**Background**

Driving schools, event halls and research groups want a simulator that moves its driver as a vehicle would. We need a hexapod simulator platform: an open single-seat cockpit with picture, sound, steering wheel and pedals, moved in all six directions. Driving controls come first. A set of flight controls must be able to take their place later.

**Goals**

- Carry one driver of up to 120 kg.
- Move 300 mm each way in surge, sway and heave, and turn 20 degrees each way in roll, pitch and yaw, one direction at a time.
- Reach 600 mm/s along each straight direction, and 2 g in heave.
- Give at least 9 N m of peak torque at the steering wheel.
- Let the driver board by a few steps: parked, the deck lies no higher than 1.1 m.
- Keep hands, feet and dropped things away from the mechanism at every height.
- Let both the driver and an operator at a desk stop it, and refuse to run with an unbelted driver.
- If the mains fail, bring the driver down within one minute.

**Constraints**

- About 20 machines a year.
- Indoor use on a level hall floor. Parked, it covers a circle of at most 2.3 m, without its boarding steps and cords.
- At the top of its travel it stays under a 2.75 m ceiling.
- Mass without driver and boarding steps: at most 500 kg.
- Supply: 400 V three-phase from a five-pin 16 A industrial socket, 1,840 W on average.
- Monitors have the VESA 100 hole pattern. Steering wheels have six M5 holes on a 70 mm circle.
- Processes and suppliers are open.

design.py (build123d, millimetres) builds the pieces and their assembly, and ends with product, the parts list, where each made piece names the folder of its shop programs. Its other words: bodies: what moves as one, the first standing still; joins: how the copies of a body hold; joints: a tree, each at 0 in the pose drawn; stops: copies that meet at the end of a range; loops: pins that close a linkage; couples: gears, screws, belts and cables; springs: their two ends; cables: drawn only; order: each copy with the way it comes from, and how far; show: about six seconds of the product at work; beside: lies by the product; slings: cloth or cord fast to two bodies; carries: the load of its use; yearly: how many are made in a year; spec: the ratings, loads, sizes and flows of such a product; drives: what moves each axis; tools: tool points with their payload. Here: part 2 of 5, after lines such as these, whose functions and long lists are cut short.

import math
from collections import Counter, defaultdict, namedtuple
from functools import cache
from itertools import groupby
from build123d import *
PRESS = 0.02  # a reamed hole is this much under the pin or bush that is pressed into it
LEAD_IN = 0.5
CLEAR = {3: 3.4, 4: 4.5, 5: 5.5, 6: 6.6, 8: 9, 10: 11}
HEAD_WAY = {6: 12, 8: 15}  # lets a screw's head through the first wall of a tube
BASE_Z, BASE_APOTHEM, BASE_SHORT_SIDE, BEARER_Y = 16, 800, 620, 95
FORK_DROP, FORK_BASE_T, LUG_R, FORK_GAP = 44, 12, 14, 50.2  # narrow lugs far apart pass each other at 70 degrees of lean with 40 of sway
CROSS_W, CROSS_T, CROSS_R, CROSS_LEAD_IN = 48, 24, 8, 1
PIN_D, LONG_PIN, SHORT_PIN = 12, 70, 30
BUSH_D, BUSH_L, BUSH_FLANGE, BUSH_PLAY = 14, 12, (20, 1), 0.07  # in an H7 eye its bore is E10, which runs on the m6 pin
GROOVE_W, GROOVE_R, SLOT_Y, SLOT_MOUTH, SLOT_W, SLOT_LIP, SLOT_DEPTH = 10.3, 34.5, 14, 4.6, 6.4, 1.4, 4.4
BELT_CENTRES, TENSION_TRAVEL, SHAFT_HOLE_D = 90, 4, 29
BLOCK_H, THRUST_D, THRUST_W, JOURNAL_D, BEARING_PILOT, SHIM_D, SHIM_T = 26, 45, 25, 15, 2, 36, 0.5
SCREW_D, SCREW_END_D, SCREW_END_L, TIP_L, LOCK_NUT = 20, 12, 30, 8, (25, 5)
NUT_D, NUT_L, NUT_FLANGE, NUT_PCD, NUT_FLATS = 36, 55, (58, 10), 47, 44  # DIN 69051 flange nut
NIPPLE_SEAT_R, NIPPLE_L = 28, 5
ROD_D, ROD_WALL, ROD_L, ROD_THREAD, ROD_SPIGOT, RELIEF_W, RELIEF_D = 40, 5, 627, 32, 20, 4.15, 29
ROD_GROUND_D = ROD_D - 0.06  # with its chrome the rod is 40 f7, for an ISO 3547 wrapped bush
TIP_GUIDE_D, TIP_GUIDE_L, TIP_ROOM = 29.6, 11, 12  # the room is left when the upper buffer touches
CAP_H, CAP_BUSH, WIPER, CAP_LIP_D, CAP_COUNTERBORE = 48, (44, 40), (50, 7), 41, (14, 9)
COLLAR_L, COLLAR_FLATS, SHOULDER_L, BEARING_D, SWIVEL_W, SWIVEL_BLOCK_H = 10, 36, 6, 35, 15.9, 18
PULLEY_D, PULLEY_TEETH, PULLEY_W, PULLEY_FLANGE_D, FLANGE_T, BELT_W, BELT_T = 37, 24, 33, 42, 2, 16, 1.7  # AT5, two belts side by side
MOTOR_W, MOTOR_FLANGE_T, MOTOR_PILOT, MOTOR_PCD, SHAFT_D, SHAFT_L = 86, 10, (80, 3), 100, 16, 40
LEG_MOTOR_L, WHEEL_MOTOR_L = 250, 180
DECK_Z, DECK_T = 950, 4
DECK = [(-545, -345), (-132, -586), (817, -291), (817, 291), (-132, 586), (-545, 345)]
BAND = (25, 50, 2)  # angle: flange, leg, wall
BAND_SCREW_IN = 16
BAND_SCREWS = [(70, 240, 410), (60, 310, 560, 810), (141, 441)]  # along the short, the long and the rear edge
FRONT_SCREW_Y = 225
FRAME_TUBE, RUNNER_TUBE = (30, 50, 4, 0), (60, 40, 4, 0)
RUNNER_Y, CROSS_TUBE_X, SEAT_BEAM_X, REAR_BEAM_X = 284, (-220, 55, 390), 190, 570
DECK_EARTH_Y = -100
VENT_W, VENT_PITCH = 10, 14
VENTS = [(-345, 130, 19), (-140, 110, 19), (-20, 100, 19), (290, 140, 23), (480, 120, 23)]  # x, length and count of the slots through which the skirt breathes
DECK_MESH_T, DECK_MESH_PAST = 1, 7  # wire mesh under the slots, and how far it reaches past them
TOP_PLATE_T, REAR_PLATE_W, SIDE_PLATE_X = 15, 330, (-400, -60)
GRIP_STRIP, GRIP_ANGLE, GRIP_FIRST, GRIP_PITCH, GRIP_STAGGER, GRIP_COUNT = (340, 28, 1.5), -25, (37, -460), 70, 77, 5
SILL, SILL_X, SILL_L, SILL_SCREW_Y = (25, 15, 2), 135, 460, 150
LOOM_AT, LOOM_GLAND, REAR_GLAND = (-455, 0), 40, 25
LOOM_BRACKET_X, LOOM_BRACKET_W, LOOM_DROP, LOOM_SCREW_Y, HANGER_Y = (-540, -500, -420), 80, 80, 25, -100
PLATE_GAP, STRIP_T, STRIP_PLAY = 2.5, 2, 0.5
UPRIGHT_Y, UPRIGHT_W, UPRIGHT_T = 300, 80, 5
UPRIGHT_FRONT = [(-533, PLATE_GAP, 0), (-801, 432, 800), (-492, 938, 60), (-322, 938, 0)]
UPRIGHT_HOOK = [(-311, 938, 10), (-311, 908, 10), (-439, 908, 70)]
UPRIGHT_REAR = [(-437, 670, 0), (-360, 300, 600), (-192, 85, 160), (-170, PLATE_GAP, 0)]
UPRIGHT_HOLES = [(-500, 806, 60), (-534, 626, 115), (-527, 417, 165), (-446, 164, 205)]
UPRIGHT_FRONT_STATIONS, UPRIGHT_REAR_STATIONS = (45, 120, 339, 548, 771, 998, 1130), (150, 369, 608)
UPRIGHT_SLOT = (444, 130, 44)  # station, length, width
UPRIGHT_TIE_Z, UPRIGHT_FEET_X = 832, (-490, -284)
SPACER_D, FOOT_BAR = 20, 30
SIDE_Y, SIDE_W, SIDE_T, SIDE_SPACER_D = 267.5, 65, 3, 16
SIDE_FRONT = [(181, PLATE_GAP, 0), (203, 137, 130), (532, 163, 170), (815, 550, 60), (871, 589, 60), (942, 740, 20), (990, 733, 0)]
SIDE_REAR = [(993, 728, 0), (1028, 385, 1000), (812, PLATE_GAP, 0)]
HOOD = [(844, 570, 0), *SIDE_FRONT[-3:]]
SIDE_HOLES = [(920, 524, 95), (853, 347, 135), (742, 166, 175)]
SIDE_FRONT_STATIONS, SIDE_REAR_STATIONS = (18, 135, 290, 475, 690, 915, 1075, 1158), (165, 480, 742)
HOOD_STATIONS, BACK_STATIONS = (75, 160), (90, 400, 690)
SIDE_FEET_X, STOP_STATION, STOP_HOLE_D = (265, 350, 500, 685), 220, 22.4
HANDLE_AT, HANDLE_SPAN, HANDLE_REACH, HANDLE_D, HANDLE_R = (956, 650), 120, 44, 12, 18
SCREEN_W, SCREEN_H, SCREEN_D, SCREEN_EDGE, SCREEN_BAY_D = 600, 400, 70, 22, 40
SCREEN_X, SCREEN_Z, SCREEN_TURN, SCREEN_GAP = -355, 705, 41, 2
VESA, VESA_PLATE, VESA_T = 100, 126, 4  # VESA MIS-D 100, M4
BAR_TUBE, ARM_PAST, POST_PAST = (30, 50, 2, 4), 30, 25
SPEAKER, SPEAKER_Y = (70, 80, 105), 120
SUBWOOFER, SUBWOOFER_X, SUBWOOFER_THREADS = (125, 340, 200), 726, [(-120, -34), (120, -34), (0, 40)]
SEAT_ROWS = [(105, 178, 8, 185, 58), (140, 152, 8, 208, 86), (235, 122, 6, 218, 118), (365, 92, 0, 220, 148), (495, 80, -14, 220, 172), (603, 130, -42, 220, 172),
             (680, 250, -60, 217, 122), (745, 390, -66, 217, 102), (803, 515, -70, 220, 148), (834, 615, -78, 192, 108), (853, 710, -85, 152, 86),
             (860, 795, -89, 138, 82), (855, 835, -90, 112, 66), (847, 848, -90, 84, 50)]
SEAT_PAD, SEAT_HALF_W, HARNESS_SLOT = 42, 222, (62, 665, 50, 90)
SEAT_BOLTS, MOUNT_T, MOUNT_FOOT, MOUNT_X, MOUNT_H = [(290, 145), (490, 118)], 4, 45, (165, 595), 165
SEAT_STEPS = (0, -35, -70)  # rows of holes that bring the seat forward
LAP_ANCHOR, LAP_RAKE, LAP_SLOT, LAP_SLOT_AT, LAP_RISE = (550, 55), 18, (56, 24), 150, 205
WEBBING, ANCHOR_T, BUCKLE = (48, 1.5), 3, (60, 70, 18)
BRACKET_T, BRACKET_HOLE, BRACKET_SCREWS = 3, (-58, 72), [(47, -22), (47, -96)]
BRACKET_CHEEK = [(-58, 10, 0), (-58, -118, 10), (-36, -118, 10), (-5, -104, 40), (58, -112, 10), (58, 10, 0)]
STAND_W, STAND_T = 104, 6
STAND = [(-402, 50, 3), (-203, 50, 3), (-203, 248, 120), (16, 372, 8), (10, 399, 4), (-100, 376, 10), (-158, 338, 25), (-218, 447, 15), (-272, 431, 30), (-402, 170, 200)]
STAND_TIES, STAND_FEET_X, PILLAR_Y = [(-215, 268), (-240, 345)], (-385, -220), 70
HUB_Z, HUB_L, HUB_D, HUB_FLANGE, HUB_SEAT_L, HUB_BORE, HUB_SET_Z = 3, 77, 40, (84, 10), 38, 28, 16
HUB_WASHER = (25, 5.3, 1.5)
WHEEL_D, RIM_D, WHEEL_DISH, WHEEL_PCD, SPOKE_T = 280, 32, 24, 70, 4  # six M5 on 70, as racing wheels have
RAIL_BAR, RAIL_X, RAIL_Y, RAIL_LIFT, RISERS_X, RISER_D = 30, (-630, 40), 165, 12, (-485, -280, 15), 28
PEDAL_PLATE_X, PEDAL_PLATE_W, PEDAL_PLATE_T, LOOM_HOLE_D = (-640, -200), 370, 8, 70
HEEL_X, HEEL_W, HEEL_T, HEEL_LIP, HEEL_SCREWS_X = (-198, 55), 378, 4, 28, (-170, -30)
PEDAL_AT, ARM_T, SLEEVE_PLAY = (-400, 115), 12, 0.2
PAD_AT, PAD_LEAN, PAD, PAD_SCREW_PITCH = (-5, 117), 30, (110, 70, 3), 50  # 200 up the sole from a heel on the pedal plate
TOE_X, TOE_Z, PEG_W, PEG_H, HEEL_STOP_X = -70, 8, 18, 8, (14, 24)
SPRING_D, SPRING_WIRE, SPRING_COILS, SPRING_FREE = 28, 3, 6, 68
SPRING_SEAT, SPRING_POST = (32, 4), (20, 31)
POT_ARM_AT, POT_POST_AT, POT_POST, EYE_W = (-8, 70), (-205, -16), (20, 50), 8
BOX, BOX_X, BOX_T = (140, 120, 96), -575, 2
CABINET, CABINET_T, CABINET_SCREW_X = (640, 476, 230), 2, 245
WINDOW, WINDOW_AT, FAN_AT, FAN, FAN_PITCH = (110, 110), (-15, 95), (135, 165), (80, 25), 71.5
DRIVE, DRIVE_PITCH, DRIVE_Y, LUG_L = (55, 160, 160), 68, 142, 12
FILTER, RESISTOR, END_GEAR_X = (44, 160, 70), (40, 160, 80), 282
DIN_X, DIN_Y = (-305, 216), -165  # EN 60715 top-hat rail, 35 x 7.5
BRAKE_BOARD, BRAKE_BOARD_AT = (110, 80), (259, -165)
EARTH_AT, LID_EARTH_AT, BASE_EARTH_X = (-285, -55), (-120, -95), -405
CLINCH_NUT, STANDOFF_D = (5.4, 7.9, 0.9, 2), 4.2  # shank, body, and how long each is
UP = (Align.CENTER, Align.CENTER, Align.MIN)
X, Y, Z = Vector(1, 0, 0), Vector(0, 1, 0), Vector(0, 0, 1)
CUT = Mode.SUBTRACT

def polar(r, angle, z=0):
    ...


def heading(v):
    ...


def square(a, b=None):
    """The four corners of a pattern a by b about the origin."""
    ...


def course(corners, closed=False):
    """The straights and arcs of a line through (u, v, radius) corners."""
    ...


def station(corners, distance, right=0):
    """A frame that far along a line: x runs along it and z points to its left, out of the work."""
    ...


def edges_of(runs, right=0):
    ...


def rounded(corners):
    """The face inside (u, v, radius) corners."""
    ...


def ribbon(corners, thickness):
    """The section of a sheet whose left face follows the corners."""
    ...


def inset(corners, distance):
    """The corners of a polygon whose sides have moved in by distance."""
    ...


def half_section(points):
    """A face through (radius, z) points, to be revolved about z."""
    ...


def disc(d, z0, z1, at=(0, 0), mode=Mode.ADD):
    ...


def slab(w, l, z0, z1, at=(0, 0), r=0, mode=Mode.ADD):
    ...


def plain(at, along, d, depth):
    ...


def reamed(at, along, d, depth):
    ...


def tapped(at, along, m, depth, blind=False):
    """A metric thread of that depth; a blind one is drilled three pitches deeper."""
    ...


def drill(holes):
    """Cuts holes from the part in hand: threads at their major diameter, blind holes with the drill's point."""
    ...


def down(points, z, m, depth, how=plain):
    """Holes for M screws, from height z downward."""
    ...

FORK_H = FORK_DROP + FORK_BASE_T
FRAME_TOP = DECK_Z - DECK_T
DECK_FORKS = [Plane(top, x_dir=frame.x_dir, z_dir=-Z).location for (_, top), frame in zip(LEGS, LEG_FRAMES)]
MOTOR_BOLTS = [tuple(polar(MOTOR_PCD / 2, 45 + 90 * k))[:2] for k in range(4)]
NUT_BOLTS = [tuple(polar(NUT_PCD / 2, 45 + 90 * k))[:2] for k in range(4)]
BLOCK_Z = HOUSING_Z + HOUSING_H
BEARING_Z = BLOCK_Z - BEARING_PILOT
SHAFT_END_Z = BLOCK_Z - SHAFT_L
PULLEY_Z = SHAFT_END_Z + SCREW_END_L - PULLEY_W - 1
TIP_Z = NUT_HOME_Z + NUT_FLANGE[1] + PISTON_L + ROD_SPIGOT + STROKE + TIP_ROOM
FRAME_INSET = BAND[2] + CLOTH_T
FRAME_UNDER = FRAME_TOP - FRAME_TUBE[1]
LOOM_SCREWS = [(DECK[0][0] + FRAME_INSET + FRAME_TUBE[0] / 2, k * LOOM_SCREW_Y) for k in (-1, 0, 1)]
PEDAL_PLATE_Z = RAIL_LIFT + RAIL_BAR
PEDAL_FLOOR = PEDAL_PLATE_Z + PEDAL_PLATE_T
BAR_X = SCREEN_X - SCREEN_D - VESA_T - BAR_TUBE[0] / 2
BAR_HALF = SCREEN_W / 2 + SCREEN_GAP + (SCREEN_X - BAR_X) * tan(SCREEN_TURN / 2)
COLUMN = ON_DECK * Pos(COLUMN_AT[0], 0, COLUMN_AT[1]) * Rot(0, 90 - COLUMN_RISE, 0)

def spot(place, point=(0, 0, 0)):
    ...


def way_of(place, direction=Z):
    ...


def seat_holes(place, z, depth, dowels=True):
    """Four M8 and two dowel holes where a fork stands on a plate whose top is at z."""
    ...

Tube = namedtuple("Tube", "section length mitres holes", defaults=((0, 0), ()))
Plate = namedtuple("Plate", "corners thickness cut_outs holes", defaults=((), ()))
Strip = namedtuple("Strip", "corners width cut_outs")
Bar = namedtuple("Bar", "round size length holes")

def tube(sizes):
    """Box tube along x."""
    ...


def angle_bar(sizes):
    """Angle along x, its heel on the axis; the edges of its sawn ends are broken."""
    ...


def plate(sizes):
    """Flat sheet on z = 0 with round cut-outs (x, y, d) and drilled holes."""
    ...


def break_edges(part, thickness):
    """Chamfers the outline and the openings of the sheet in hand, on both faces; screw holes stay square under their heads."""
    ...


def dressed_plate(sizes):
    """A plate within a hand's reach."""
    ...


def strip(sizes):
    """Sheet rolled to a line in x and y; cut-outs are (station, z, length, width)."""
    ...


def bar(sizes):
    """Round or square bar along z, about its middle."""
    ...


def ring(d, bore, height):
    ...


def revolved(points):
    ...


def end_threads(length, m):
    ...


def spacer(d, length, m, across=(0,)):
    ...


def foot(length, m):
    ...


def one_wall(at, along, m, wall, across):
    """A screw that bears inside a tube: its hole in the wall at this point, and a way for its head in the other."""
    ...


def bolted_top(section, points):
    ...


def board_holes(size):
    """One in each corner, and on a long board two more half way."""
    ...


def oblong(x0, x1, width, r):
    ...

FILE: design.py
def make_tip_guide():
    r = TIP_GUIDE_D / 2
    return revolved([(SCREW_END_D / 2 + 0.03, 0), (r - 1, 0), (r, 1), (r, TIP_GUIDE_L - 1), (r - 1, TIP_GUIDE_L), (CLEAR[5] / 2, TIP_GUIDE_L), (CLEAR[5] / 2, TIP_L), (SCREW_END_D / 2 + 0.03, TIP_L)])


BALL_SCREW_L = TIP_Z + TIP_L - SHAFT_END_Z
SCREW_KEY, MOTOR_KEY = (4, 25, 2.5), (5, 32, 3)  # DIN 6885: width, length, depth in the shaft
GREASE_PORT = plain((-NIPPLE_SEAT_R, 0, NUT_FLANGE[1] / 2), X, 6, NIPPLE_L + 2)


def make_ball_screw():
    """Bought with machined ends."""
    with BuildPart() as part:
        disc(SCREW_END_D, 0, BALL_SCREW_L)
        disc(JOURNAL_D, SCREW_END_L, BALL_SCREW_L - TIP_L)
        disc(SCREW_D, BEARING_Z + THRUST_W - SHAFT_END_Z, BALL_SCREW_L - TIP_L)
        slab(SCREW_KEY[0], SCREW_KEY[0], 2, 2 + SCREW_KEY[1], (SCREW_END_D / 2 - SCREW_KEY[2] + SCREW_KEY[0] / 2, 0), mode=CUT)
        disc(5, 0, 12, mode=CUT)
        disc(5, BALL_SCREW_L - 12, BALL_SCREW_L, mode=CUT)
    return part.part


def make_screw_key():
    with BuildPart() as part:
        slab(SCREW_KEY[0], SCREW_KEY[0], 0, SCREW_KEY[1])
    return part.part


def make_ball_nut():
    with BuildPart() as part:
        disc(NUT_FLANGE[0], 0, NUT_FLANGE[1])
        slab(2 * NIPPLE_SEAT_R, NUT_FLATS, 0, NUT_FLANGE[1], mode=Mode.INTERSECT)
        disc(NUT_D, 0, NUT_L)
        disc(SCREW_D + 0.06, 0, NUT_L, mode=CUT)
        drill([*down(NUT_BOLTS, NUT_FLANGE[1], 6, NUT_FLANGE[1]), GREASE_PORT])
    return part.part


def make_grease_nipple(): return revolved([(0, -NIPPLE_L), (3, -NIPPLE_L), (3, 0), (4, 0), (4, 2.5), (2.5, 2.5), (0, 0.5)])
def make_screw_bearing_outer_ring(): return ring(THRUST_D, 28.06, THRUST_W)
def make_screw_bearing_inner_ring(): return ring(28, JOURNAL_D, THRUST_W)
def make_bearing_shim(): return ring(THRUST_D - 0.1, SHIM_D, SHIM_T)
def make_swivel_outer_ring(): return ring(BEARING_D, 23.06, SWIVEL_W)
def make_swivel_inner_ring(): return ring(23, JOURNAL_D, SWIVEL_W)
def make_rod_bush(): return ring(CAP_BUSH[0], ROD_D + 0.08, CAP_BUSH[1])
def make_wiper(): return revolved([(ROD_GROUND_D / 2 + 0.01, 0), (WIPER[0] / 2, 0), (WIPER[0] / 2, WIPER[1]), (ROD_D / 2 + 2.5, WIPER[1]), (ROD_GROUND_D / 2 + 0.01, WIPER[1] + 2.5)])


def make_lock_nut():
    with BuildPart() as part:
        disc(LOCK_NUT[0], 0, LOCK_NUT[1])
        disc(JOURNAL_D, 0, LOCK_NUT[1], mode=CUT)
        with PolarLocations(LOCK_NUT[0] / 2, 4):
            Box(4, 4, 2 * LOCK_NUT[1], mode=CUT)
    return part.part


def pulley(bore, key, length):
    """Its hub reaches the shaft's shoulder; the loose flange and the end screw hold it there."""
    with BuildPart() as part:
        with BuildSketch():
            Circle(PULLEY_D / 2)
            with PolarLocations(PULLEY_D / 2, PULLEY_TEETH):
                Polygon((-1.1, -1.3), (0.1, -1.85), (0.1, 1.85), (-1.1, 1.3), align=None, mode=CUT)
        extrude(amount=PULLEY_W)
        disc(PULLEY_FLANGE_D, PULLEY_W, PULLEY_W + 1)
        disc(bore + 9, 0, length)
        disc(bore + 0.02, 0, length, mode=CUT)
        slab(2 * (key[0] - key[2] + 0.3), key[0] + 0.02, 0, length, (bore / 2, 0), mode=CUT)
    return part.part


def make_screw_pulley(): return pulley(SCREW_END_D, SCREW_KEY, SHAFT_END_Z + SCREW_END_L - PULLEY_Z)
def make_motor_pulley(): return pulley(SHAFT_D, MOTOR_KEY, BLOCK_Z - MOTOR_PILOT[1] - PULLEY_Z)


def make_belt():
    with BuildPart() as part:
        with BuildSketch(), Locations((0, BELT_CENTRES / 2)):
            SlotCenterToCenter(BELT_CENTRES, PULLEY_D + 2 * BELT_T, rotation=90)
            SlotCenterToCenter(BELT_CENTRES, PULLEY_D + 0.04, rotation=90, mode=CUT)
        extrude(amount=BELT_W)
    return part.part


def motor_plugs(length):
    """Where the power lead and the encoder lead leave a motor, toward its rear."""
    return [Vector(x, MOTOR_W / 2 + 11, -z) for x, z in ((-13, length - 45), (13, length - 5))]


def motor(length):
    """Flange on z = 0, body below, keyed plugs on the +y side."""
    with BuildPart() as part:
        slab(MOTOR_W, MOTOR_W, 40 - length, 0, r=5)
        for x, y in MOTOR_BOLTS:
            slab(22, 22, -length, -MOTOR_FLANGE_T, (x * 1.12, y * 1.12), 6, CUT)
        disc(MOTOR_W - 4, -length, 40 - length)
        for x, y in MOTOR_BOLTS:
            disc(12, -length, 40 - length, (x, y), CUT)
        disc(MOTOR_PILOT[0], 0, MOTOR_PILOT[1] - 0.5)
        for x in (-MOTOR_W / 2, MOTOR_W / 2):
            for y in (-18, -6, 6, 18):
                slab(4, 5, 60 - length, -20, (x, y), mode=CUT)
        for plug in motor_plugs(length):
            slab(20, 28, plug.Z, plug.Z + 30, (plug.X, plug.Y - 4), 4)
        disc(SHAFT_D + 4.06, -60, MOTOR_PILOT[1], mode=CUT)
        drill(down(MOTOR_BOLTS, 0, 6, MOTOR_FLANGE_T))
    return part.part


def make_leg_motor(): return motor(LEG_MOTOR_L)
def make_wheel_motor(): return motor(WHEEL_MOTOR_L)


@cache
def make_motor_shaft():
    with BuildPart() as part:
        disc(SHAFT_D + 4, -59.9, MOTOR_PILOT[1])
        disc(SHAFT_D, 0, SHAFT_L)
        slab(MOTOR_KEY[0], MOTOR_KEY[0], SHAFT_L - 3 - MOTOR_KEY[1], SHAFT_L - 3, (SHAFT_D / 2 - MOTOR_KEY[2] + MOTOR_KEY[0] / 2, 0))
        disc(5, SHAFT_L - 12, SHAFT_L, mode=CUT)
    return part.part


def make_limit_sensor():
    """A set screw jams it in the barrel's T-slot; x = 0 is the barrel's face."""
    with BuildPart() as part:
        slab(2 * SLOT_LIP, SLOT_W - 0.2, -15, 15, (-2 * SLOT_LIP, 0), 0.6)
        slab(2 * SLOT_DEPTH - 1, SLOT_MOUTH - 0.2, -15, 15)
        drill([plain((SLOT_DEPTH, 0, 0), -X, 3, 2 * SLOT_DEPTH)])
    return part.part


def make_breather_plug():
    with BuildPart() as part:
        with BuildSketch():
            RegularPolygon(6, 6, major_radius=False)
        extrude(amount=5)
        disc(8, -5, 0)
    return part.part


# ---------------------------------------------------------------- Moving frame and deck

def rim_edge(number, distance):
    """Start, end and the two mitres of a line that far inside one edge of the deck."""
    points = inset(DECK, distance)
    before, start, end, after = (points[(number + k) % 6] for k in (-1, 0, 1, 2))
    return start, end, ((start - before).get_angle(end - start) / 2, -(end - start).get_angle(after - end) / 2)


def rim_screws(number):
    """The screws that hold band and deck along one edge."""
    if number == 5:
        return [Vector(DECK[0][0] + BAND_SCREW_IN, side * FRONT_SCREW_Y) for side in (-1, 1)]
    if number > 2:
        return [Vector(p.X, -p.Y) for p in rim_screws(4 - number)]
    start, end, _ = rim_edge(number, 0)
    along = (end - start).normalized()
    return [start + along * distance + Z.cross(along) * BAND_SCREW_IN for distance in BAND_SCREWS[number]]


def rim_tube_place(number):
    start, end, _ = rim_edge(number, FRAME_INSET + FRAME_TUBE[0] / 2)
    return Plane(start + Z * (FRAME_TOP - FRAME_TUBE[1] / 2), x_dir=end - start, z_dir=Z)


def band_place(number):
    start, end, _ = rim_edge(number, 0)
    return Plane(end + Z * (DECK_Z + BAND[2]), x_dir=start - end, z_dir=-Z)


def rim_tube(number):
    start, end, mitres = rim_edge(number, FRAME_INSET + FRAME_TUBE[0] / 2)
    threads = [(p + Z * FRAME_TOP, -Z) for p in rim_screws(number)] + [(Vector(*p, FRAME_UNDER), Z) for p in LOOM_SCREWS if number == 5]
    return Tube(FRAME_TUBE, (end - start).length, mitres, [tapped(rim_tube_place(number).to_local_coords(at), way, 4, FRAME_TUBE[2]) for at, way in threads])


def edge_band(number):
    start, end, mitres = rim_edge(number, 0)
    return Tube(BAND, (end - start).length, (-mitres[1], -mitres[0]), [plain(band_place(number).to_local_coords(p + Z * (DECK_Z + BAND[2])), Z, CLEAR[4] + 0.5, BAND[2]) for p in rim_screws(number)])


FRAME_ROOM = inset(DECK, FRAME_INSET + FRAME_TUBE[0])


def room_y(x):
    """Half the width inside the rim tubes."""
    a, b = (FRAME_ROOM[5], FRAME_ROOM[4]) if x < FRAME_ROOM[4].X else (FRAME_ROOM[4], FRAME_ROOM[3])
    return a.Y + (b.Y - a.Y) * (x - a.X) / (b.X - a.X)


RUNNER_X = (FRAME_ROOM[0].X, REAR_BEAM_X - FRAME_TUBE[0] / 2)
CROSS_HALF = RUNNER_Y - RUNNER_TUBE[0] / 2
MOUNT_BOLT_Y = SEAT_HALF_W + MOUNT_T - MOUNT_FOOT + 15
MOUNT_BOLTS_X = (SEAT_BEAM_X, REAR_BEAM_X)
RUNNER_BOLTS = [*[(x, UPRIGHT_Y) for x in UPRIGHT_FEET_X], *[(x, SIDE_Y) for x in SIDE_FEET_X[:-1]]]
REAR_BEAM_MITRE = heading(FRAME_ROOM[2] - FRAME_ROOM[1])
CROSS_TUBE = Tube(FRAME_TUBE, 2 * CROSS_HALF, holes=[tapped((CROSS_HALF - DECK_EARTH_Y, 0, -FRAME_TUBE[1] / 2), Z, 4, FRAME_TUBE[2])])
SEAT_BEAM = Tube(FRAME_TUBE, 2 * CROSS_HALF, holes=bolted_top(FRAME_TUBE, [(CROSS_HALF + side * MOUNT_BOLT_Y, 0) for side in (-1, 1)])
                 + [tapped((CROSS_HALF - HANGER_Y, 0, -FRAME_TUBE[1] / 2), Z, 4, FRAME_TUBE[2])])
REAR_BEAM = Tube(FRAME_TUBE, 2 * room_y(REAR_BEAM_X), (-REAR_BEAM_MITRE, REAR_BEAM_MITRE), bolted_top(FRAME_TUBE, [(room_y(REAR_BEAM_X) + side * MOUNT_BOLT_Y, 0) for side in (-1, 1)]))
LEFT_RUNNER, RIGHT_RUNNER = (Tube(RUNNER_TUBE, RUNNER_X[1] - RUNNER_X[0], holes=bolted_top(RUNNER_TUBE, [(x - RUNNER_X[0], side * (y - RUNNER_Y)) for x, y in RUNNER_BOLTS])) for side in (-1, 1))
SUBWOOFER_SCREWS = [(SUBWOOFER_X - y, x) for x, y in SUBWOOFER_THREADS]
REAR_PLATE = Plate(oblong(REAR_BEAM_X + FRAME_TUBE[0] / 2, FRAME_ROOM[2].X, REAR_PLATE_W, 0), TOP_PLATE_T,
                   holes=[hole for leg in (0, 5) for hole in seat_holes(DECK_FORKS[leg], TOP_PLATE_T, TOP_PLATE_T)] + [plain((*p, TOP_PLATE_T), -Z, HEAD_WAY[6], TOP_PLATE_T) for p in SUBWOOFER_SCREWS])
SIDE_PLATE = Plate([*[(x, RUNNER_Y + RUNNER_TUBE[0] / 2, 0) for x in SIDE_PLATE_X], *[(x, room_y(x), 0) for x in (SIDE_PLATE_X[1], FRAME_ROOM[4].X, SIDE_PLATE_X[0])]], TOP_PLATE_T,
                   holes=[hole for leg in (1, 2) for hole in seat_holes(DECK_FORKS[leg], TOP_PLATE_T, TOP_PLATE_T)])
DECK_BOLTS = [(x, side * y) for side in (-1, 1) for x, y in (*RUNNER_BOLTS, (SIDE_FEET_X[-1], SIDE_Y), *[(x, MOUNT_BOLT_Y) for x in MOUNT_BOLTS_X], *[(x, RAIL_Y) for x in RISERS_X])]
SILL_SCREWS = [(SILL_X + SILL[0] / 2 + 1, side * SILL_SCREW_Y) for side in (-1, 1)]
REAR_CABLE_HOLE = (625, SIDE_Y, REAR_GLAND + 0.5)  # for the stop line and the subwoofer's leads
DECK_PLATE = Plate([(p.X, p.Y, 2) for p in inset(DECK, FRAME_INSET)], DECK_T,
                   [*[(p.X, p.Y, CLEAR[4] + 2.5) for n in range(6) for p in rim_screws(n)], *[(*p, CLEAR[8] + 1) for p in DECK_BOLTS], *[(*p, CLEAR[6]) for p in SUBWOOFER_SCREWS],
                    (*LOOM_AT, LOOM_GLAND + 0.5), REAR_CABLE_HOLE], down(SILL_SCREWS, DECK_T, 4, DECK_T, tapped))
GRIP = Plate([(*p, 4) for p in square(*GRIP_STRIP[:2])], GRIP_STRIP[2])
SEAT_SILL = Tube(SILL, SILL_L, holes=down([(SILL_L / 2 + y, x - SILL_X) for x, y in SILL_SCREWS], SILL[2], 4, SILL[2]))


def make_short_rim_tube(): return tube(rim_tube(0))
def make_left_rim_tube(): return tube(rim_tube(1))
def make_rear_rim_tube(): return tube(rim_tube(2))
def make_right_rim_tube(): return tube(rim_tube(3))
def make_right_short_rim_tube(): return tube(rim_tube(4))
def make_front_rim_tube(): return tube(rim_tube(5))
def make_short_band(): return angle_bar(edge_band(0))
def make_left_band(): return angle_bar(edge_band(1))
def make_rear_band(): return angle_bar(edge_band(2))
def make_right_band(): return angle_bar(edge_band(3))
def make_right_short_band(): return angle_bar(edge_band(4))
def make_front_band(): return angle_bar(edge_band(5))
def make_left_runner(): return tube(LEFT_RUNNER)
def make_right_runner(): return tube(RIGHT_RUNNER)
def make_cross_tube(): return tube(CROSS_TUBE)
def make_seat_beam(): return tube(SEAT_BEAM)
def make_rear_beam(): return tube(REAR_BEAM)
def make_rear_joint_plate(): return plate(REAR_PLATE)
def make_side_joint_plate(): return plate(SIDE_PLATE)
def make_grip_strip(): return dressed_plate(GRIP)
def make_seat_sill(): return angle_bar(SEAT_SILL)


LOOM_BRACKET_LINE = [(LOOM_BRACKET_X[0], 0, 0), (LOOM_BRACKET_X[1], 0, 2 * BRACKET_T), (LOOM_BRACKET_X[1], -LOOM_DROP, BRACKET_T), (LOOM_BRACKET_X[2], -LOOM_DROP, 0)]


def make_loom_bracket():
    """Hangs under the front rim tube, at z = 0, and holds the upper end of the loom's conduit."""
    with BuildPart() as part:
        extrude(Plane.XZ * ribbon(LOOM_BRACKET_LINE, BRACKET_T), LOOM_BRACKET_W / 2, dir=Y, both=True)
        drill([*down(LOOM_SCREWS, 0, 4, BRACKET_T), plain((*LOOM_AT, -LOOM_DROP), -Z, LOOM_GLAND + 0.5, BRACKET_T)])
    return part.part


def make_hanger_eye():
    with BuildPart() as part:
        disc(4, -8, 0)
        disc(10, 0, 4)
        with Locations(Plane((0, 0, 11), z_dir=X)):
            Torus(8, 2)
    return part.part


DECK_MESH_SIZES = [(length + 2 * DECK_MESH_PAST, (count - 1) * VENT_PITCH + VENT_W + 2 * DECK_MESH_PAST) for _, length, count in VENTS]


def deck_mesh(k):
    """Wire mesh under the k-th field of slots; it catches what drops through them."""
    return plate(Plate([(*p, 0) for p in square(*DECK_MESH_SIZES[k])], DECK_MESH_T))


def make_deck_mesh_a(): return deck_mesh(0)
def make_deck_mesh_b(): return deck_mesh(1)
def make_deck_mesh_c(): return deck_mesh(2)
def make_deck_mesh_d(): return deck_mesh(3)
def make_deck_mesh_e(): return deck_mesh(4)


def make_deck():
    """Under seat, heel plate and pedal plate it is slotted for the air that the skirt pumps."""
    with BuildPart() as part:
        add(plate(DECK_PLATE))
        with BuildSketch():
            for x, length, count in VENTS:
                with Locations((x, 0)), GridLocations(0, VENT_PITCH, 1, count):
                    SlotOverall(length, VENT_W)
        extrude(amount=DECK_T, mode=CUT)
    return part.part


# ---------------------------------------------------------------- Uprights and seat sides
# Each is a box of two plates, spacers and edge strips. They are drawn lying: x as on the deck, y the height above it.

def spacer_frames(corners, stations, d):
    """Where spacers lie against the inside of an edge strip."""
    return [station(corners, distance, STRIP_T + d / 2) for distance in stations]


def screw_holes(frames, m):
    return [(f.origin.X, f.origin.Y, CLEAR[m]) for f in frames]


def strip_holes(stations, m, across=(0,)):
    return [(distance, z, CLEAR[m] + 0.9, CLEAR[m] + 0.9) for distance in stations for z in across]


UPRIGHT_GAP, SIDE_GAP, HOOD_GAP = UPRIGHT_W - 2 * UPRIGHT_T, SIDE_W - 2 * SIDE_T, 2 * SIDE_Y - SIDE_W
HOOD_SCREWS_Z = (-HOOD_GAP / 2 + 30, HOOD_GAP / 2 - 30)
NOTCH_X, NOTCH_H = BAR_X - BAR_TUBE[0] / 2 - 0.5, BAR_TUBE[1] + 1
UPRIGHT_STRIP_FRAMES = spacer_frames(UPRIGHT_FRONT, UPRIGHT_FRONT_STATIONS, SPACER_D) + spacer_frames(UPRIGHT_REAR, UPRIGHT_REAR_STATIONS, SPACER_D)
UPRIGHT_FRAMES = [*UPRIGHT_STRIP_FRAMES, *[Plane((BAR_X - BAR_TUBE[0] / 2 - SPACER_D / 2, z), x_dir=Y, z_dir=X) for z in (UPRIGHT_TIE_Z, SCREEN_Z)]]
SIDE_FRAMES = spacer_frames(SIDE_FRONT, SIDE_FRONT_STATIONS, SIDE_SPACER_D) + spacer_frames(SIDE_REAR, SIDE_REAR_STATIONS, SIDE_SPACER_D)
HOOD_FRAMES = spacer_frames(HOOD, HOOD_STATIONS, SIDE_SPACER_D) + spacer_frames(SIDE_REAR, BACK_STATIONS, SIDE_SPACER_D)
HANDLE_SCREWS = [(HANDLE_AT[0], HANDLE_AT[1] + side * HANDLE_SPAN / 2) for side in (-1, 1)]
UPRIGHT_PLATE = Plate([*UPRIGHT_FRONT[:-1], *UPRIGHT_HOOK, (UPRIGHT_HOOK[-1][0], SCREEN_Z + NOTCH_H / 2, 2), (NOTCH_X, SCREEN_Z + NOTCH_H / 2, 2), (NOTCH_X, SCREEN_Z - NOTCH_H / 2, 2),
                       (UPRIGHT_HOOK[-1][0], SCREEN_Z - NOTCH_H / 2, 2), *UPRIGHT_REAR[1:]], UPRIGHT_T,
                      [*UPRIGHT_HOLES, *screw_holes(UPRIGHT_FRAMES, 6), *[(x, FOOT_BAR / 2, CLEAR[6]) for x in UPRIGHT_FEET_X]])
SIDE_CORNERS = [*SIDE_FRONT[:-1], (SIDE_REAR[0][0] - 0.5, SIDE_FRONT[-1][1] - 0.4, 3), *SIDE_REAR[1:]]
SIDE_CUT_OUTS = [*SIDE_HOLES, *screw_holes(SIDE_FRAMES, 4), *[(x, FOOT_BAR / 2, CLEAR[4]) for x in SIDE_FEET_X], *[(*p, CLEAR[6]) for p in HANDLE_SCREWS]]
OUTER_SIDE_PLATE = Plate(SIDE_CORNERS, SIDE_T, SIDE_CUT_OUTS)
INNER_SIDE_PLATE = Plate(SIDE_CORNERS, SIDE_T, SIDE_CUT_OUTS + screw_holes(HOOD_FRAMES, 4))
UPRIGHT_FRONT_STRIP = Strip(UPRIGHT_FRONT, UPRIGHT_GAP - STRIP_PLAY, [*strip_holes(UPRIGHT_FRONT_STATIONS, 6), (UPRIGHT_SLOT[0], 0, *UPRIGHT_SLOT[1:])])
UPRIGHT_REAR_STRIP = Strip(UPRIGHT_REAR, UPRIGHT_GAP - STRIP_PLAY, strip_holes(UPRIGHT_REAR_STATIONS, 6))
LEFT_SIDE_STRIP = Strip(SIDE_FRONT, SIDE_GAP - STRIP_PLAY, strip_holes(SIDE_FRONT_STATIONS, 4))
RIGHT_SIDE_STRIP = Strip(SIDE_FRONT, SIDE_GAP - STRIP_PLAY, [*strip_holes(SIDE_FRONT_STATIONS, 4), (STOP_STATION, 0, STOP_HOLE_D, STOP_HOLE_D)])
SIDE_REAR_STRIP = Strip(SIDE_REAR, SIDE_GAP - STRIP_PLAY, strip_holes(SIDE_REAR_STATIONS, 4))
HOOD_SHEET = Strip(HOOD, HOOD_GAP - STRIP_PLAY, strip_holes(HOOD_STATIONS, 4, HOOD_SCREWS_Z))
BACK_PANEL = Strip(SIDE_REAR, HOOD_GAP - STRIP_PLAY, strip_holes(BACK_STATIONS, 4, HOOD_SCREWS_Z))
UPRIGHT_SPACER, SIDE_SPACER = spacer(SPACER_D, UPRIGHT_GAP, 6), spacer(SIDE_SPACER_D, SIDE_GAP, 4)
HOOD_SPACER = spacer(SIDE_SPACER_D, HOOD_GAP, 4, HOOD_SCREWS_Z)
UPRIGHT_FOOT, SIDE_FOOT = foot(UPRIGHT_GAP, 6), foot(SIDE_GAP, 4)
HANDLE_LINE = [(-HANDLE_SPAN / 2, 0, 0), (-HANDLE_SPAN / 2, HANDLE_REACH, HANDLE_R), (HANDLE_SPAN / 2, HANDLE_REACH, HANDLE_R), (HANDLE_SPAN / 2, 0, 0)]
HANDLE_HOLES = [tapped((side * HANDLE_SPAN / 2, 0, 0), Y, 6, 18, blind=True) for side in (-1, 1)]
HANDLE_SLEEVE = Bar(True, SIDE_SPACER_D, SIDE_GAP, down([(0, 0)], SIDE_GAP / 2, 6, SIDE_GAP))


def make_upright_plate(): return dressed_plate(UPRIGHT_PLATE)
def make_upright_front_strip(): return strip(UPRIGHT_FRONT_STRIP)
def make_upright_rear_strip(): return strip(UPRIGHT_REAR_STRIP)
def make_upright_spacer(): return bar(UPRIGHT_SPACER)
def make_upright_foot(): return bar(UPRIGHT_FOOT)
def make_outer_side_plate(): return dressed_plate(OUTER_SIDE_PLATE)
def make_inner_side_plate(): return dressed_plate(INNER_SIDE_PLATE)
def make_left_side_strip(): return strip(LEFT_SIDE_STRIP)
def make_right_side_strip(): return strip(RIGHT_SIDE_STRIP)
def make_side_rear_strip(): return strip(SIDE_REAR_STRIP)
def make_hood(): return strip(HOOD_SHEET)
def make_back_panel(): return strip(BACK_PANEL)
def make_side_spacer(): return bar(SIDE_SPACER)
def make_hood_spacer(): return bar(HOOD_SPACER)
def make_side_foot(): return bar(SIDE_FOOT)
def make_handle_sleeve(): return bar(HANDLE_SLEEVE)


def make_grab_handle():
    with BuildPart() as part:
        with BuildSketch(Plane(HANDLE_LINE[0], z_dir=Y)):
            Circle(HANDLE_D / 2)
        sweep(path=Wire(edges_of(course(HANDLE_LINE))))
        drill(HANDLE_HOLES)
    return part.part


def make_stop_button():
    """Mushroom head above the panel face at z = 0, contact block below."""
    return revolved([(0, -45), (11, -45), (11, 0), (15, 0), (15, 10), (9, 10), (9, 17), (20, 17), (20, 24), (14, 30), (0, 32)])


def make_stop_button_nut(): return ring(30, 22, 6)


# ---------------------------------------------------------------- Screens, sound and seat

SCREEN_BAR = Tube(BAR_TUBE, 2 * BAR_HALF, (SCREEN_TURN / 2, -SCREEN_TURN / 2),
                  [hole for side in (-1, 1) for hole in one_wall((BAR_HALF + side * UPRIGHT_Y, -BAR_TUBE[0] / 2, 0), Y, 6, BAR_TUBE[2], BAR_TUBE[0])
                   + one_wall((BAR_HALF + side * SPEAKER_Y, 0, BAR_TUBE[1] / 2), -Z, 6, BAR_TUBE[2], BAR_TUBE[1])])
POST_RISE = UPRIGHT_TIE_Z - SCREEN_Z - BAR_TUBE[1] / 2
SCREEN_POST = Tube(BAR_TUBE, POST_RISE + POST_PAST, holes=one_wall((POST_RISE, -BAR_TUBE[0] / 2, 0), Y, 6, BAR_TUBE[2], BAR_TUBE[0]))
SCREEN_ARM = Tube(BAR_TUBE, BAR_HALF + ARM_PAST, (SCREEN_TURN / 2, 0))
SCREEN_PLATE = Plate([(*p, 6) for p in square(VESA_PLATE)], VESA_T, [(*p, CLEAR[4]) for p in square(VESA)])


def make_screen_bar(): return tube(SCREEN_BAR)
def make_screen_arm(): return tube(SCREEN_ARM)
def make_screen_post(): return tube(SCREEN_POST)
def make_screen_plate(): return plate(SCREEN_PLATE)


def make_tube_plug():
    w, h, wall, r = BAR_TUBE
    with BuildPart() as part:
        slab(w, h, 0, 3, r=r)
        slab(w - 2 * wall + 0.04, h - 2 * wall + 0.04, -12, 0, r=r - wall)
    return part.part

BAY_TOP = -65  # below this the screen's back is cut away for the plugs


def make_screen():
    """The back's mounting face is z = 0, the picture looks along -z."""
    with BuildPart() as part:
        slab(SCREEN_W, SCREEN_H, -SCREEN_D, SCREEN_EDGE - SCREEN_D, r=6)
        with BuildSketch(Plane.XY.offset(SCREEN_EDGE - SCREEN_D)):
            RectangleRounded(SCREEN_W - 10, SCREEN_H - 10, 6)
        with BuildSketch():
            RectangleRounded(SCREEN_W - 90, SCREEN_H - 54, 6)
        loft()
        for side in (-1, 1):
            slab(250, 200, SCREEN_BAY_D - SCREEN_D, 0, (side * 185, BAY_TOP - 100), mode=CUT)
            slab(160, 95, SCREEN_BAY_D - SCREEN_D - 10, 0, (side * 140, BAY_TOP - 47.5), mode=CUT)
            for height in (140, BAY_TOP + 18):
                disc(8, -4, 0, (side * 232, height), CUT)
        for k in range(9):
            slab(10, 4, -4, 0, (75 + 17 * k, BAY_TOP + 6), mode=CUT)
        slab(90, 50, SCREEN_EDGE - SCREEN_D, -18, (0, 25 - SCREEN_H / 2), 4)
        slab(12, 80, -6, 0, (0, BAY_TOP - 45), 4, CUT)
        slab(SCREEN_W - 48, SCREEN_H - 55, -SCREEN_D, 4 - SCREEN_D, (0, 4), mode=CUT)
        for p in square(VESA):
            disc(4, -10, 0, p, CUT)
    return part.part


def loudspeaker(size, cone_d, screws):
    """Stands on z = 0; its cone looks up."""
    with BuildPart() as part:
        slab(size[1], size[0], 0, size[2], r=8)
        with Locations(Plane((0, 0, size[2]), z_dir=-Z)):
            Cone(cone_d / 2, cone_d / 5, cone_d / 8, align=UP, mode=CUT)
        for p in screws:
            disc(6, 0, 14, p, CUT)
    return part.part


SPEAKER_THREAD = (0, SPEAKER[0] / 2 - BAR_TUBE[0] / 2)


def make_speaker(): return loudspeaker(SPEAKER, 60, [SPEAKER_THREAD])
def make_subwoofer(): return loudspeaker(SUBWOOFER, 120, SUBWOOFER_THREADS)


def seat_section(x, height, lean, half, wing):
    """A padded U across the seat: shell, right roll, cushion, left roll."""
    frame = Plane((x, 0, height), x_dir=Y, z_dir=way_of(Rot(0, lean, 0), X))
    pad = min(SEAT_PAD, 0.62 * wing)
    rise, across = wing - pad, lambda line: [(-u, v) for u, v in line[:0:-1]] + line
    shell = across([(0, 0), (0.45 * half, 0.02 * wing), (0.83 * half, 0.17 * wing), (0.97 * half, 0.48 * wing), (half, wing - 15)])
    cushion = across([(0, pad), (0.45 * half, pad + 0.02 * wing), (0.9 * half - 27, pad + 0.3 * rise), (half - 32, wing - 0.2 * rise)])[::-1]
    rolls = [[shell[-1], (half - 15, wing), cushion[0]], [cushion[-1], (15 - half, wing), shell[0]]]
    return Wire([Edge.make_spline([frame.from_local_coords(p) for p in line], parameters=list(range(len(line)))) for line in (shell, rolls[0], cushion, rolls[1])])


LAP_FRAME = Plane((LAP_ANCHOR[0], 0, LAP_ANCHOR[1]), x_dir=Y, z_dir=way_of(Rot(0, -LAP_RAKE, 0), X))  # y runs from the anchors up to the driver's hips
ANCHOR_Y = SEAT_HALF_W + MOUNT_T


def make_seat():
    with BuildPart() as part:
        add(Solid.make_loft([seat_section(*row) for row in SEAT_ROWS]))
        y, height, w, h = HARNESS_SLOT
        with BuildSketch(Plane.YZ.offset(SEAT_ROWS[6][0])), Locations((-y, height), (y, height)):
            RectangleRounded(w, h, 18)
        extrude(amount=250, mode=CUT)
        with BuildSketch(Plane(LAP_FRAME.from_local_coords((0, LAP_SLOT_AT)), x_dir=LAP_FRAME.z_dir, z_dir=Y)):
            RectangleRounded(*LAP_SLOT, 8)
        extrude(amount=ANCHOR_Y, both=True, mode=CUT)
        for x, height in SEAT_BOLTS:
            for side in (-1, 1):
                with Locations(Plane((x, side * SEAT_HALF_W, height), z_dir=Y * -side)):
                    Cylinder(20, 62, align=UP)
                    Cylinder(4, 20, align=UP, mode=CUT)
    return part.part


def make_lap_belt():
    """From an anchor plate on each seat mount, through the seat's wings, to the buckle over the lap."""
    (w, t), outer = WEBBING, ANCHOR_Y + ANCHOR_T
    half = [(outer, 25, 0), (outer, LAP_SLOT_AT, 8), (150, LAP_SLOT_AT, 20), (110, LAP_RISE, 60)]
    with BuildPart() as part:
        extrude(ribbon([*[(-u, v, r) for u, v, r in half], *half[::-1]], t), w / 2, dir=Z, both=True)
        for side in (-1, 1):
            with BuildSketch(Plane.YZ.offset(side * (ANCHOR_Y + ANCHOR_T / 2))):
                add(rounded([(-14, -12, 10), (35, -w / 2 - 5, 4), (35, w / 2 + 5, 4), (-14, 12, 10)]))
                Circle(CLEAR[8] / 2, mode=CUT)
            extrude(amount=ANCHOR_T / 2, both=True)
        slab(*BUCKLE[1:], -BUCKLE[0] / 2, BUCKLE[0] / 2, (0, LAP_RISE), 5)
    return part.part


MOUNT_LINE = [(-MOUNT_T, MOUNT_H, 0), (-MOUNT_T, 0, 2 * MOUNT_T), (MOUNT_FOOT - MOUNT_T, 0, 0)][::-1]


def seat_mount(side):
    """An angle under one side of the seat; y = 0 is the seat's flank."""
    with BuildPart() as part:
        extrude(Plane.YZ.offset(MOUNT_X[0]) * ribbon(MOUNT_LINE, MOUNT_T), MOUNT_X[1] - MOUNT_X[0], dir=X)
        outline = [(MOUNT_X[0], 0, 0), (MOUNT_X[1], 0, 0), (MOUNT_X[1], 50, 20), (SEAT_BOLTS[1][0] + 25, SEAT_BOLTS[1][1] + 18, 20), (SEAT_BOLTS[0][0] + 25, MOUNT_H - 1, 20),
                   (SEAT_BOLTS[0][0] + SEAT_STEPS[-1] - 20, MOUNT_H - 1, 20), (MOUNT_X[0], 50, 20)]
        extrude(Plane.XZ * rounded(outline), MOUNT_FOOT, dir=Y, both=True, mode=Mode.INTERSECT)
        break_edges(part, MOUNT_T)
        drill([plain((x + step, 0, z), -Y, CLEAR[8] + 1, MOUNT_T) for x, z in SEAT_BOLTS for step in SEAT_STEPS] + [plain((LAP_ANCHOR[0], 0, LAP_ANCHOR[1]), -Y, CLEAR[8], MOUNT_T)])
        drill([plain((x, SEAT_HALF_W - MOUNT_BOLT_Y, MOUNT_T), -Z, CLEAR[8] + 1, MOUNT_T) for x in MOUNT_BOLTS_X])
        if side > 0:
            mirror(about=Plane.XZ, mode=Mode.REPLACE)
    return part.part


def make_left_seat_mount(): return seat_mount(-1)
def make_right_seat_mount(): return seat_mount(1)


# ---------------------------------------------------------------- Steering

STAND_GAP = STAND_W - 2 * STAND_T
BRACKET_HALF = STAND_W / 2 + BRACKET_T
BRACKET_LINE = [(-BRACKET_HALF, BRACKET_CHEEK[1][1], 0), (-BRACKET_HALF, BRACKET_T, 2 * BRACKET_T), (BRACKET_HALF, BRACKET_T, 2 * BRACKET_T), (BRACKET_HALF, BRACKET_CHEEK[1][1], 0)]
STAND_THREADS = [(p.X, p.Z - DECK_Z) for p in (spot(COLUMN, (x, 0, z)) for x, z in BRACKET_SCREWS)]
STAND_PLATE = Plate(STAND, STAND_T, [*[(*p, CLEAR[6]) for p in STAND_TIES], *[(x, PEDAL_FLOOR + FOOT_BAR / 2, CLEAR[8]) for x in STAND_FEET_X]], down(STAND_THREADS, STAND_T, 6, STAND_T, tapped))
STAND_SPACER, STAND_FOOT = spacer(SPACER_D, STAND_GAP, 6, ()), foot(STAND_GAP, 8)
PILLARS_AT = [(STAND_FEET_X[1], side * PILLAR_Y) for side in (-1, 1)]  # they carry the pedal plate under the stand's rear foot, over a cross tube
PILLAR = Bar(True, RISER_D, PEDAL_PLATE_Z, end_threads(PEDAL_PLATE_Z, 8)[1:])
WHEEL_BOLTS = [tuple(polar(WHEEL_PCD / 2, 60 * k))[:2] for k in range(6)]
KEY_TOP = SHAFT_D / 2 - MOTOR_KEY[2] + MOTOR_KEY[0]
HUB_HOLES = down(WHEEL_BOLTS, HUB_L, 5, HUB_FLANGE[1], tapped) + [tapped((HUB_D / 2, 0, HUB_SET_Z), -X, 6, HUB_D / 2 - SHAFT_D / 2 + 1)]


def make_stand_plate(): return dressed_plate(STAND_PLATE)
def make_stand_spacer(): return bar(STAND_SPACER)
def make_stand_foot(): return bar(STAND_FOOT)
def make_stand_pillar(): return bar(PILLAR)
def make_hub_washer(): return ring(*HUB_WASHER)


def make_wheel_bracket():
    """The motor bolts to its web at z = 0 and lies between the cheeks."""
    with BuildPart() as part:
        extrude(Plane.YZ * ribbon(BRACKET_LINE, BRACKET_T), BRACKET_CHEEK[-1][0], dir=X, both=True)
        extrude(Plane.XZ * rounded(BRACKET_CHEEK), BRACKET_HALF, dir=Y, both=True, mode=Mode.INTERSECT)
        disc(MOTOR_PILOT[0] + 0.4, 0, BRACKET_T, mode=CUT)
        drill(down(MOTOR_BOLTS, BRACKET_T, 6, BRACKET_T))
        drill([plain((x, BRACKET_HALF, z), -Y, d, 2 * BRACKET_HALF) for x, z, d in ((0, *BRACKET_HOLE), *[(*p, CLEAR[6] + 0.4) for p in BRACKET_SCREWS])])
    return part.part


def make_wheel_hub():
    r, flange = HUB_D / 2, HUB_FLANGE[0] / 2
    with BuildPart() as part:
        revolve(half_section([(SHAFT_D / 2 + 0.01, 0), (r - 1, 0), (r, 1), (r, HUB_L - HUB_FLANGE[1]), (flange - 1, HUB_L - HUB_FLANGE[1]), (flange, HUB_L - HUB_FLANGE[1] + 1), (flange, HUB_L - 1),
                              (flange - 1, HUB_L), (HUB_BORE / 2, HUB_L), (HUB_BORE / 2, HUB_SEAT_L), (SHAFT_D / 2 + 0.01, HUB_SEAT_L)]), Axis.Z)
        slab(KEY_TOP + 0.3, MOTOR_KEY[0] + 0.02, 0, HUB_SEAT_L, ((KEY_TOP + 0.3) / 2, 0), mode=CUT)
        drill(HUB_HOLES)
    return part.part


def make_steering_wheel():
    """Three dished spokes, and a shift paddle behind each upper one; +x is down."""
    reach = (WHEEL_D - RIM_D) / 2
    with BuildPart() as part:
        disc(HUB_FLANGE[0] + 6, 0, SPOKE_T)
        with Locations((0, 0, WHEEL_DISH)):
            Torus(reach, RIM_D / 2)
        spoke = Plane.XZ * ribbon([(reach - 6, WHEEL_DISH - 4, 0), (52, 0, 20), (20, 0, 0)], SPOKE_T)
        for angle in (0, 90, 270):
            extrude(spoke.rotate(Axis.Z, angle), 16, dir=polar(1, angle + 90), both=True)
        for side in (-1, 1):
            slab(24, 22, -26, 3, (0, side * 58), 3)
            extrude(rounded([(x, side * y, r) for x, y, r in ((-12, 47, 3), (12, 47, 3), (14, 85, 12), (55, 100, 8), (48, 122, 10), (-48, 122, 10), (-55, 100, 8), (-14, 85, 12))]).moved(Pos(0, 0, -29)), 3)
        drill(down(WHEEL_BOLTS, SPOKE_T, 5, SPOKE_T))
    return part.part


# ---------------------------------------------------------------- Pedals

PEDAL_FORKS = [Pos(PEDAL_AT[0], side * PEDAL_AT[1], PEDAL_FLOOR + FORK_H) * Rot(0, 0, 90) for side in (-1, 1)]
POT_Y = ARM_T / 2 + EYE_W / 2  # from the pedal's middle, outward
POST_Y = PEDAL_AT[1] + ARM_T / 2 - POT_POST[0] / 2
SPRING_L = TOE_Z + FORK_H - SPRING_SEAT[1]
POT_L = math.dist(POT_ARM_AT, POT_POST_AT)
PEG_CORNER = Vector(TOE_X - PEG_W / 2, TOE_Z - PEG_H)
PEDAL_TRAVEL = math.degrees(math.asin((FORK_H - SPRING_POST[1]) / PEG_CORNER.length))
PAD_FRAME = Plane(PAD_AT, x_dir=polar(1, 90 + PAD_LEAN), z_dir=polar(1, PAD_LEAN))
BOX_SCREWS = [(side * 40, 0) for side in (-1, 1)]  # a driver passes between the tray's flanges


def on_pad(along, under):
    return tuple(PAD_FRAME.from_local_coords((along, 0, -under)))[:2]


PEDAL_ARM = Plate([(HEEL_STOP_X[0], -FORK_DROP, 1), (HEEL_STOP_X[1], -FORK_DROP, 1), (*on_pad(-50, 0), 10), (*on_pad(40, 0), 3), (*on_pad(40, 26), 8), (-24, 80, 40), (-30, 30, 10),
                   (TOE_X - 18, TOE_Z + 16, 5), (TOE_X - 18, TOE_Z, 1), (PEG_CORNER.X, TOE_Z, 0), (PEG_CORNER.X, PEG_CORNER.Y, 0), (TOE_X + PEG_W / 2, PEG_CORNER.Y, 2), (TOE_X + PEG_W / 2, TOE_Z, 0),
                   (TOE_X + 24, TOE_Z, 10), (-8, -22, 14)], ARM_T,
                  holes=[reamed((0, 0, ARM_T), -Z, PIN_D - PRESS, ARM_T), tapped((*POT_ARM_AT, ARM_T), -Z, 5, ARM_T),
                         *[tapped((*on_pad(side * PAD_SCREW_PITCH / 2, 0), ARM_T / 2), -PAD_FRAME.z_dir, 5, 11, blind=True) for side in (-1, 1)]])
PEDAL_PAD = Plate([(*p, 10) for p in square(*PAD[:2])], PAD[2], [*[(side * PAD_SCREW_PITCH / 2, 0, CLEAR[5]) for side in (-1, 1)], *[(x, y, 12) for x in (-36, -12, 12, 36) for y in (-20, 20)]])
PEDAL_PLATE = Plate(oblong(*PEDAL_PLATE_X, PEDAL_PLATE_W, 10), PEDAL_PLATE_T,
                    [(*LOOM_AT, LOOM_HOLE_D), *[(x, 0, CLEAR[8]) for x in STAND_FEET_X], *[(*p, CLEAR[8]) for p in PILLARS_AT], *[(x, side * RAIL_Y, CLEAR[8]) for x in RISERS_X[:2] for side in (-1, 1)],
                     *[(PEDAL_AT[0] + x, side * y, CLEAR[8]) for x, y in ((TOE_X, PEDAL_AT[1]), (POT_POST_AT[0], POST_Y)) for side in (-1, 1)]],
                    [hole for fork in PEDAL_FORKS for hole in seat_holes(fork, PEDAL_PLATE_T, PEDAL_PLATE_T, dowels=False)]
                    + down([(BOX_X, y) for y, _ in BOX_SCREWS], PEDAL_PLATE_T, 4, PEDAL_PLATE_T, tapped))
RAIL_MIDDLE = sum(RAIL_X) / 2
RAIL = Bar(False, RAIL_BAR, RAIL_X[1] - RAIL_X[0], [tapped((0, RAIL_BAR / 2, x - RAIL_MIDDLE), -Y, 8, RAIL_BAR) for x in RISERS_X]
           + [tapped((0, RAIL_BAR / 2, x - RAIL_MIDDLE), -Y, 6, 15, blind=True) for x in HEEL_SCREWS_X])
RISER = Bar(True, RISER_D, RAIL_LIFT, down([(0, 0)], RAIL_LIFT / 2, 8, RAIL_LIFT))
POST_EYE_Z = POT_POST_AT[1] + FORK_H - POT_POST[1] / 2
POT_POST_BAR = Bar(False, *POT_POST, [tapped((0, 0, -POT_POST[1] / 2), Z, 8, 15, blind=True), tapped((0, POT_POST[0] / 2, POST_EYE_Z), -Y, 5, POT_POST[0])])
SPRING_SEAT_HOLE = tapped((0, 0, 0), Z, 8, 15, blind=True)
HEEL_LINE = [(-HEEL_W / 2, HEEL_T - HEEL_LIP, 0), (-HEEL_W / 2, HEEL_T, 2 * HEEL_T), (HEEL_W / 2, HEEL_T, 2 * HEEL_T), (HEEL_W / 2, HEEL_T - HEEL_LIP, 0)]
HEEL_SCREWS = [(x, side * RAIL_Y) for x in HEEL_SCREWS_X for side in (-1, 1)]
SLEEVE_L = (CROSS_W - ARM_T) / 2 - SLEEVE_PLAY


def make_pedal_arm(): return plate(PEDAL_ARM)
def make_pedal_pad(): return plate(PEDAL_PAD)
def make_pedal_plate(): return dressed_plate(PEDAL_PLATE)
def make_pedal_rail(): return bar(RAIL)
def make_riser(): return bar(RISER)
def make_sensor_post(): return bar(POT_POST_BAR)
def make_pedal_sleeve(): return ring(BUSH_FLANGE[0], PIN_D + 0.1, SLEEVE_L)
def make_pedal_spring(): return ring(SPRING_D, SPRING_D - 2 * SPRING_WIRE, SPRING_L)


def make_spring_seat():
    """Its post guides the spring and ends the pedal's travel."""
    (d, t), (post, h) = SPRING_SEAT, SPRING_POST
    with BuildPart() as part:
        revolve(half_section([(0, 0), (d / 2, 0), (d / 2, t), (post / 2, t), (post / 2, h - LEAD_IN), (post / 2 - LEAD_IN, h), (0, h)]), Axis.Z)
        drill([SPRING_SEAT_HOLE])
    return part.part


def make_heel_plate():
    with BuildPart() as part:
        extrude(Plane.YZ.offset(HEEL_X[0]) * ribbon(HEEL_LINE, HEEL_T), HEEL_X[1] - HEEL_X[0], dir=X)
        break_edges(part, HEEL_T)
        drill([plain((*p, HEEL_T), -Z, CLEAR[6] + 0.9, HEEL_T) for p in HEEL_SCREWS])
    return part.part


def potentiometer(d, start, end, bore=0):
    """One half of the sensor along z, with its eye at the origin."""
    with BuildPart() as part:
        disc(6, 0, start)
        disc(d, start, end)
        Cylinder(7, EYE_W - 0.2, rotation=(90, 0, 0))
        Cylinder(3.03, EYE_W, rotation=(90, 0, 0), mode=CUT)
        if bore:
            disc(bore, start + 10, end, mode=CUT)
    return part.part


def make_potentiometer(): return potentiometer(18, 22, 150, 6.06)
def make_potentiometer_rod(): return potentiometer(6, 10, POT_L - 75)


def make_shoulder_screw():
    with BuildPart() as part:
        disc(10, EYE_W, EYE_W + 4.5)
        disc(6, 0, EYE_W)
        disc(5, -9.5, 0)
        with BuildSketch(Plane.XY.offset(EYE_W + 4.5)):
            RegularPolygon(1.5, 6, major_radius=False)
        extrude(amount=-2.5, mode=CUT)
    return part.part


# ---------------------------------------------------------------- Drive cabinet and cockpit box
# Each is a tray with end walls along x, under a lid with side walls.

TRAY_FLANGE = 20
LID_SCREWS = lambda size: square(size[0] - TRAY_FLANGE - 2, size[1] - 40)


def tray_line(size, t):
    x, h = size[0] / 2, size[2]
    return [(x - TRAY_FLANGE, h, 0), (x, h, 2 * t), (x, 0, 2 * t), (-x, 0, 2 * t), (-x, h, 2 * t), (TRAY_FLANGE - x, h, 0)]


def lid_line(size, t):
    y, h = size[1] / 2 + 2 * t + 0.5, size[2] + t
    return [(-y, 1, 0), (-y, h, 2 * t), (y, h, 2 * t), (y, 1, 0)]


def lid(size, t, vents=(), nuts=()):
    with BuildPart() as part:
        extrude(Plane.YZ * ribbon(lid_line(size, t), t), size[0] / 2, dir=X, both=True)
        drill([plain((*p, size[2] + t), -Z, CLEAR[4] + 1, t) for p in LID_SCREWS(size)] + clinch_holes(nuts, (), t))
        if vents:
            with BuildSketch(Plane.XZ), Locations(vents):
                SlotOverall(70, 8, rotation=90)
            extrude(amount=size[1], both=True, mode=CUT)
        break_edges(part, t)
    return part.part


def lug_holes(size):
    return [(0, side * (size[1] / 2 + LUG_L / 2)) for side in (-1, 1)]


def shifted(points, at):
    return [(x + at[0], y + at[1]) for x, y in points]


DRIVES_AT = [((k - 3) * DRIVE_PITCH, DRIVE_Y) for k in range(7)]
FILTER_AT, RESISTOR_AT = (-END_GEAR_X, DRIVE_Y), (END_GEAR_X, DRIVE_Y)
GEAR_SCREWS = [p for at in (*DRIVES_AT, FILTER_AT, RESISTOR_AT) for p in shifted(lug_holes(DRIVE), at)]
DIN_SCREWS = [(DIN_X[0] + 10, DIN_Y), (DIN_X[1] - 8, DIN_Y)]
FAN_SCREWS = shifted(square(FAN_PITCH), FAN_AT)
CABINET_BOLTS = square(2 * CABINET_SCREW_X, 2 * BEARER_Y)
GLANDS = {"mains": (-1, -165, 170, 25), "loom": (-1, 135, 165, LOOM_GLAND), "data": (1, -165, 170, 20), "desk": (1, -203, 185, 20)}  # end wall, y, height, thread
CABINET_NUTS = ([((*p, 0), -Z) for p in (*GEAR_SCREWS, *DIN_SCREWS, EARTH_AT)] + [((*p, CABINET[2] - CABINET_T), -Z) for p in LID_SCREWS(CABINET)]
                + [((CABINET[0] / 2, y, z), X) for y, z in FAN_SCREWS])  # where each clinch nut sits, and the way its body stands
CABINET_STANDOFFS = shifted([p[::-1] for p in board_holes(BRAKE_BOARD)], BRAKE_BOARD_AT)
LID_NUTS = [((*LID_EARTH_AT, CABINET[2] + CABINET_T), Z)]
BOX_NUTS = [((*p, BOX[2] - BOX_T), -Z) for p in LID_SCREWS(BOX)]
BOX_CABLE_HOLE = (-35, 55, 22)  # y, height, diameter, in both end walls


def clinch_holes(nuts, standoffs, t):
    return [plain(at, -way, CLINCH_NUT[0], t) for at, way in nuts] + [plain((*p, 0), Z, STANDOFF_D, t) for p in standoffs]
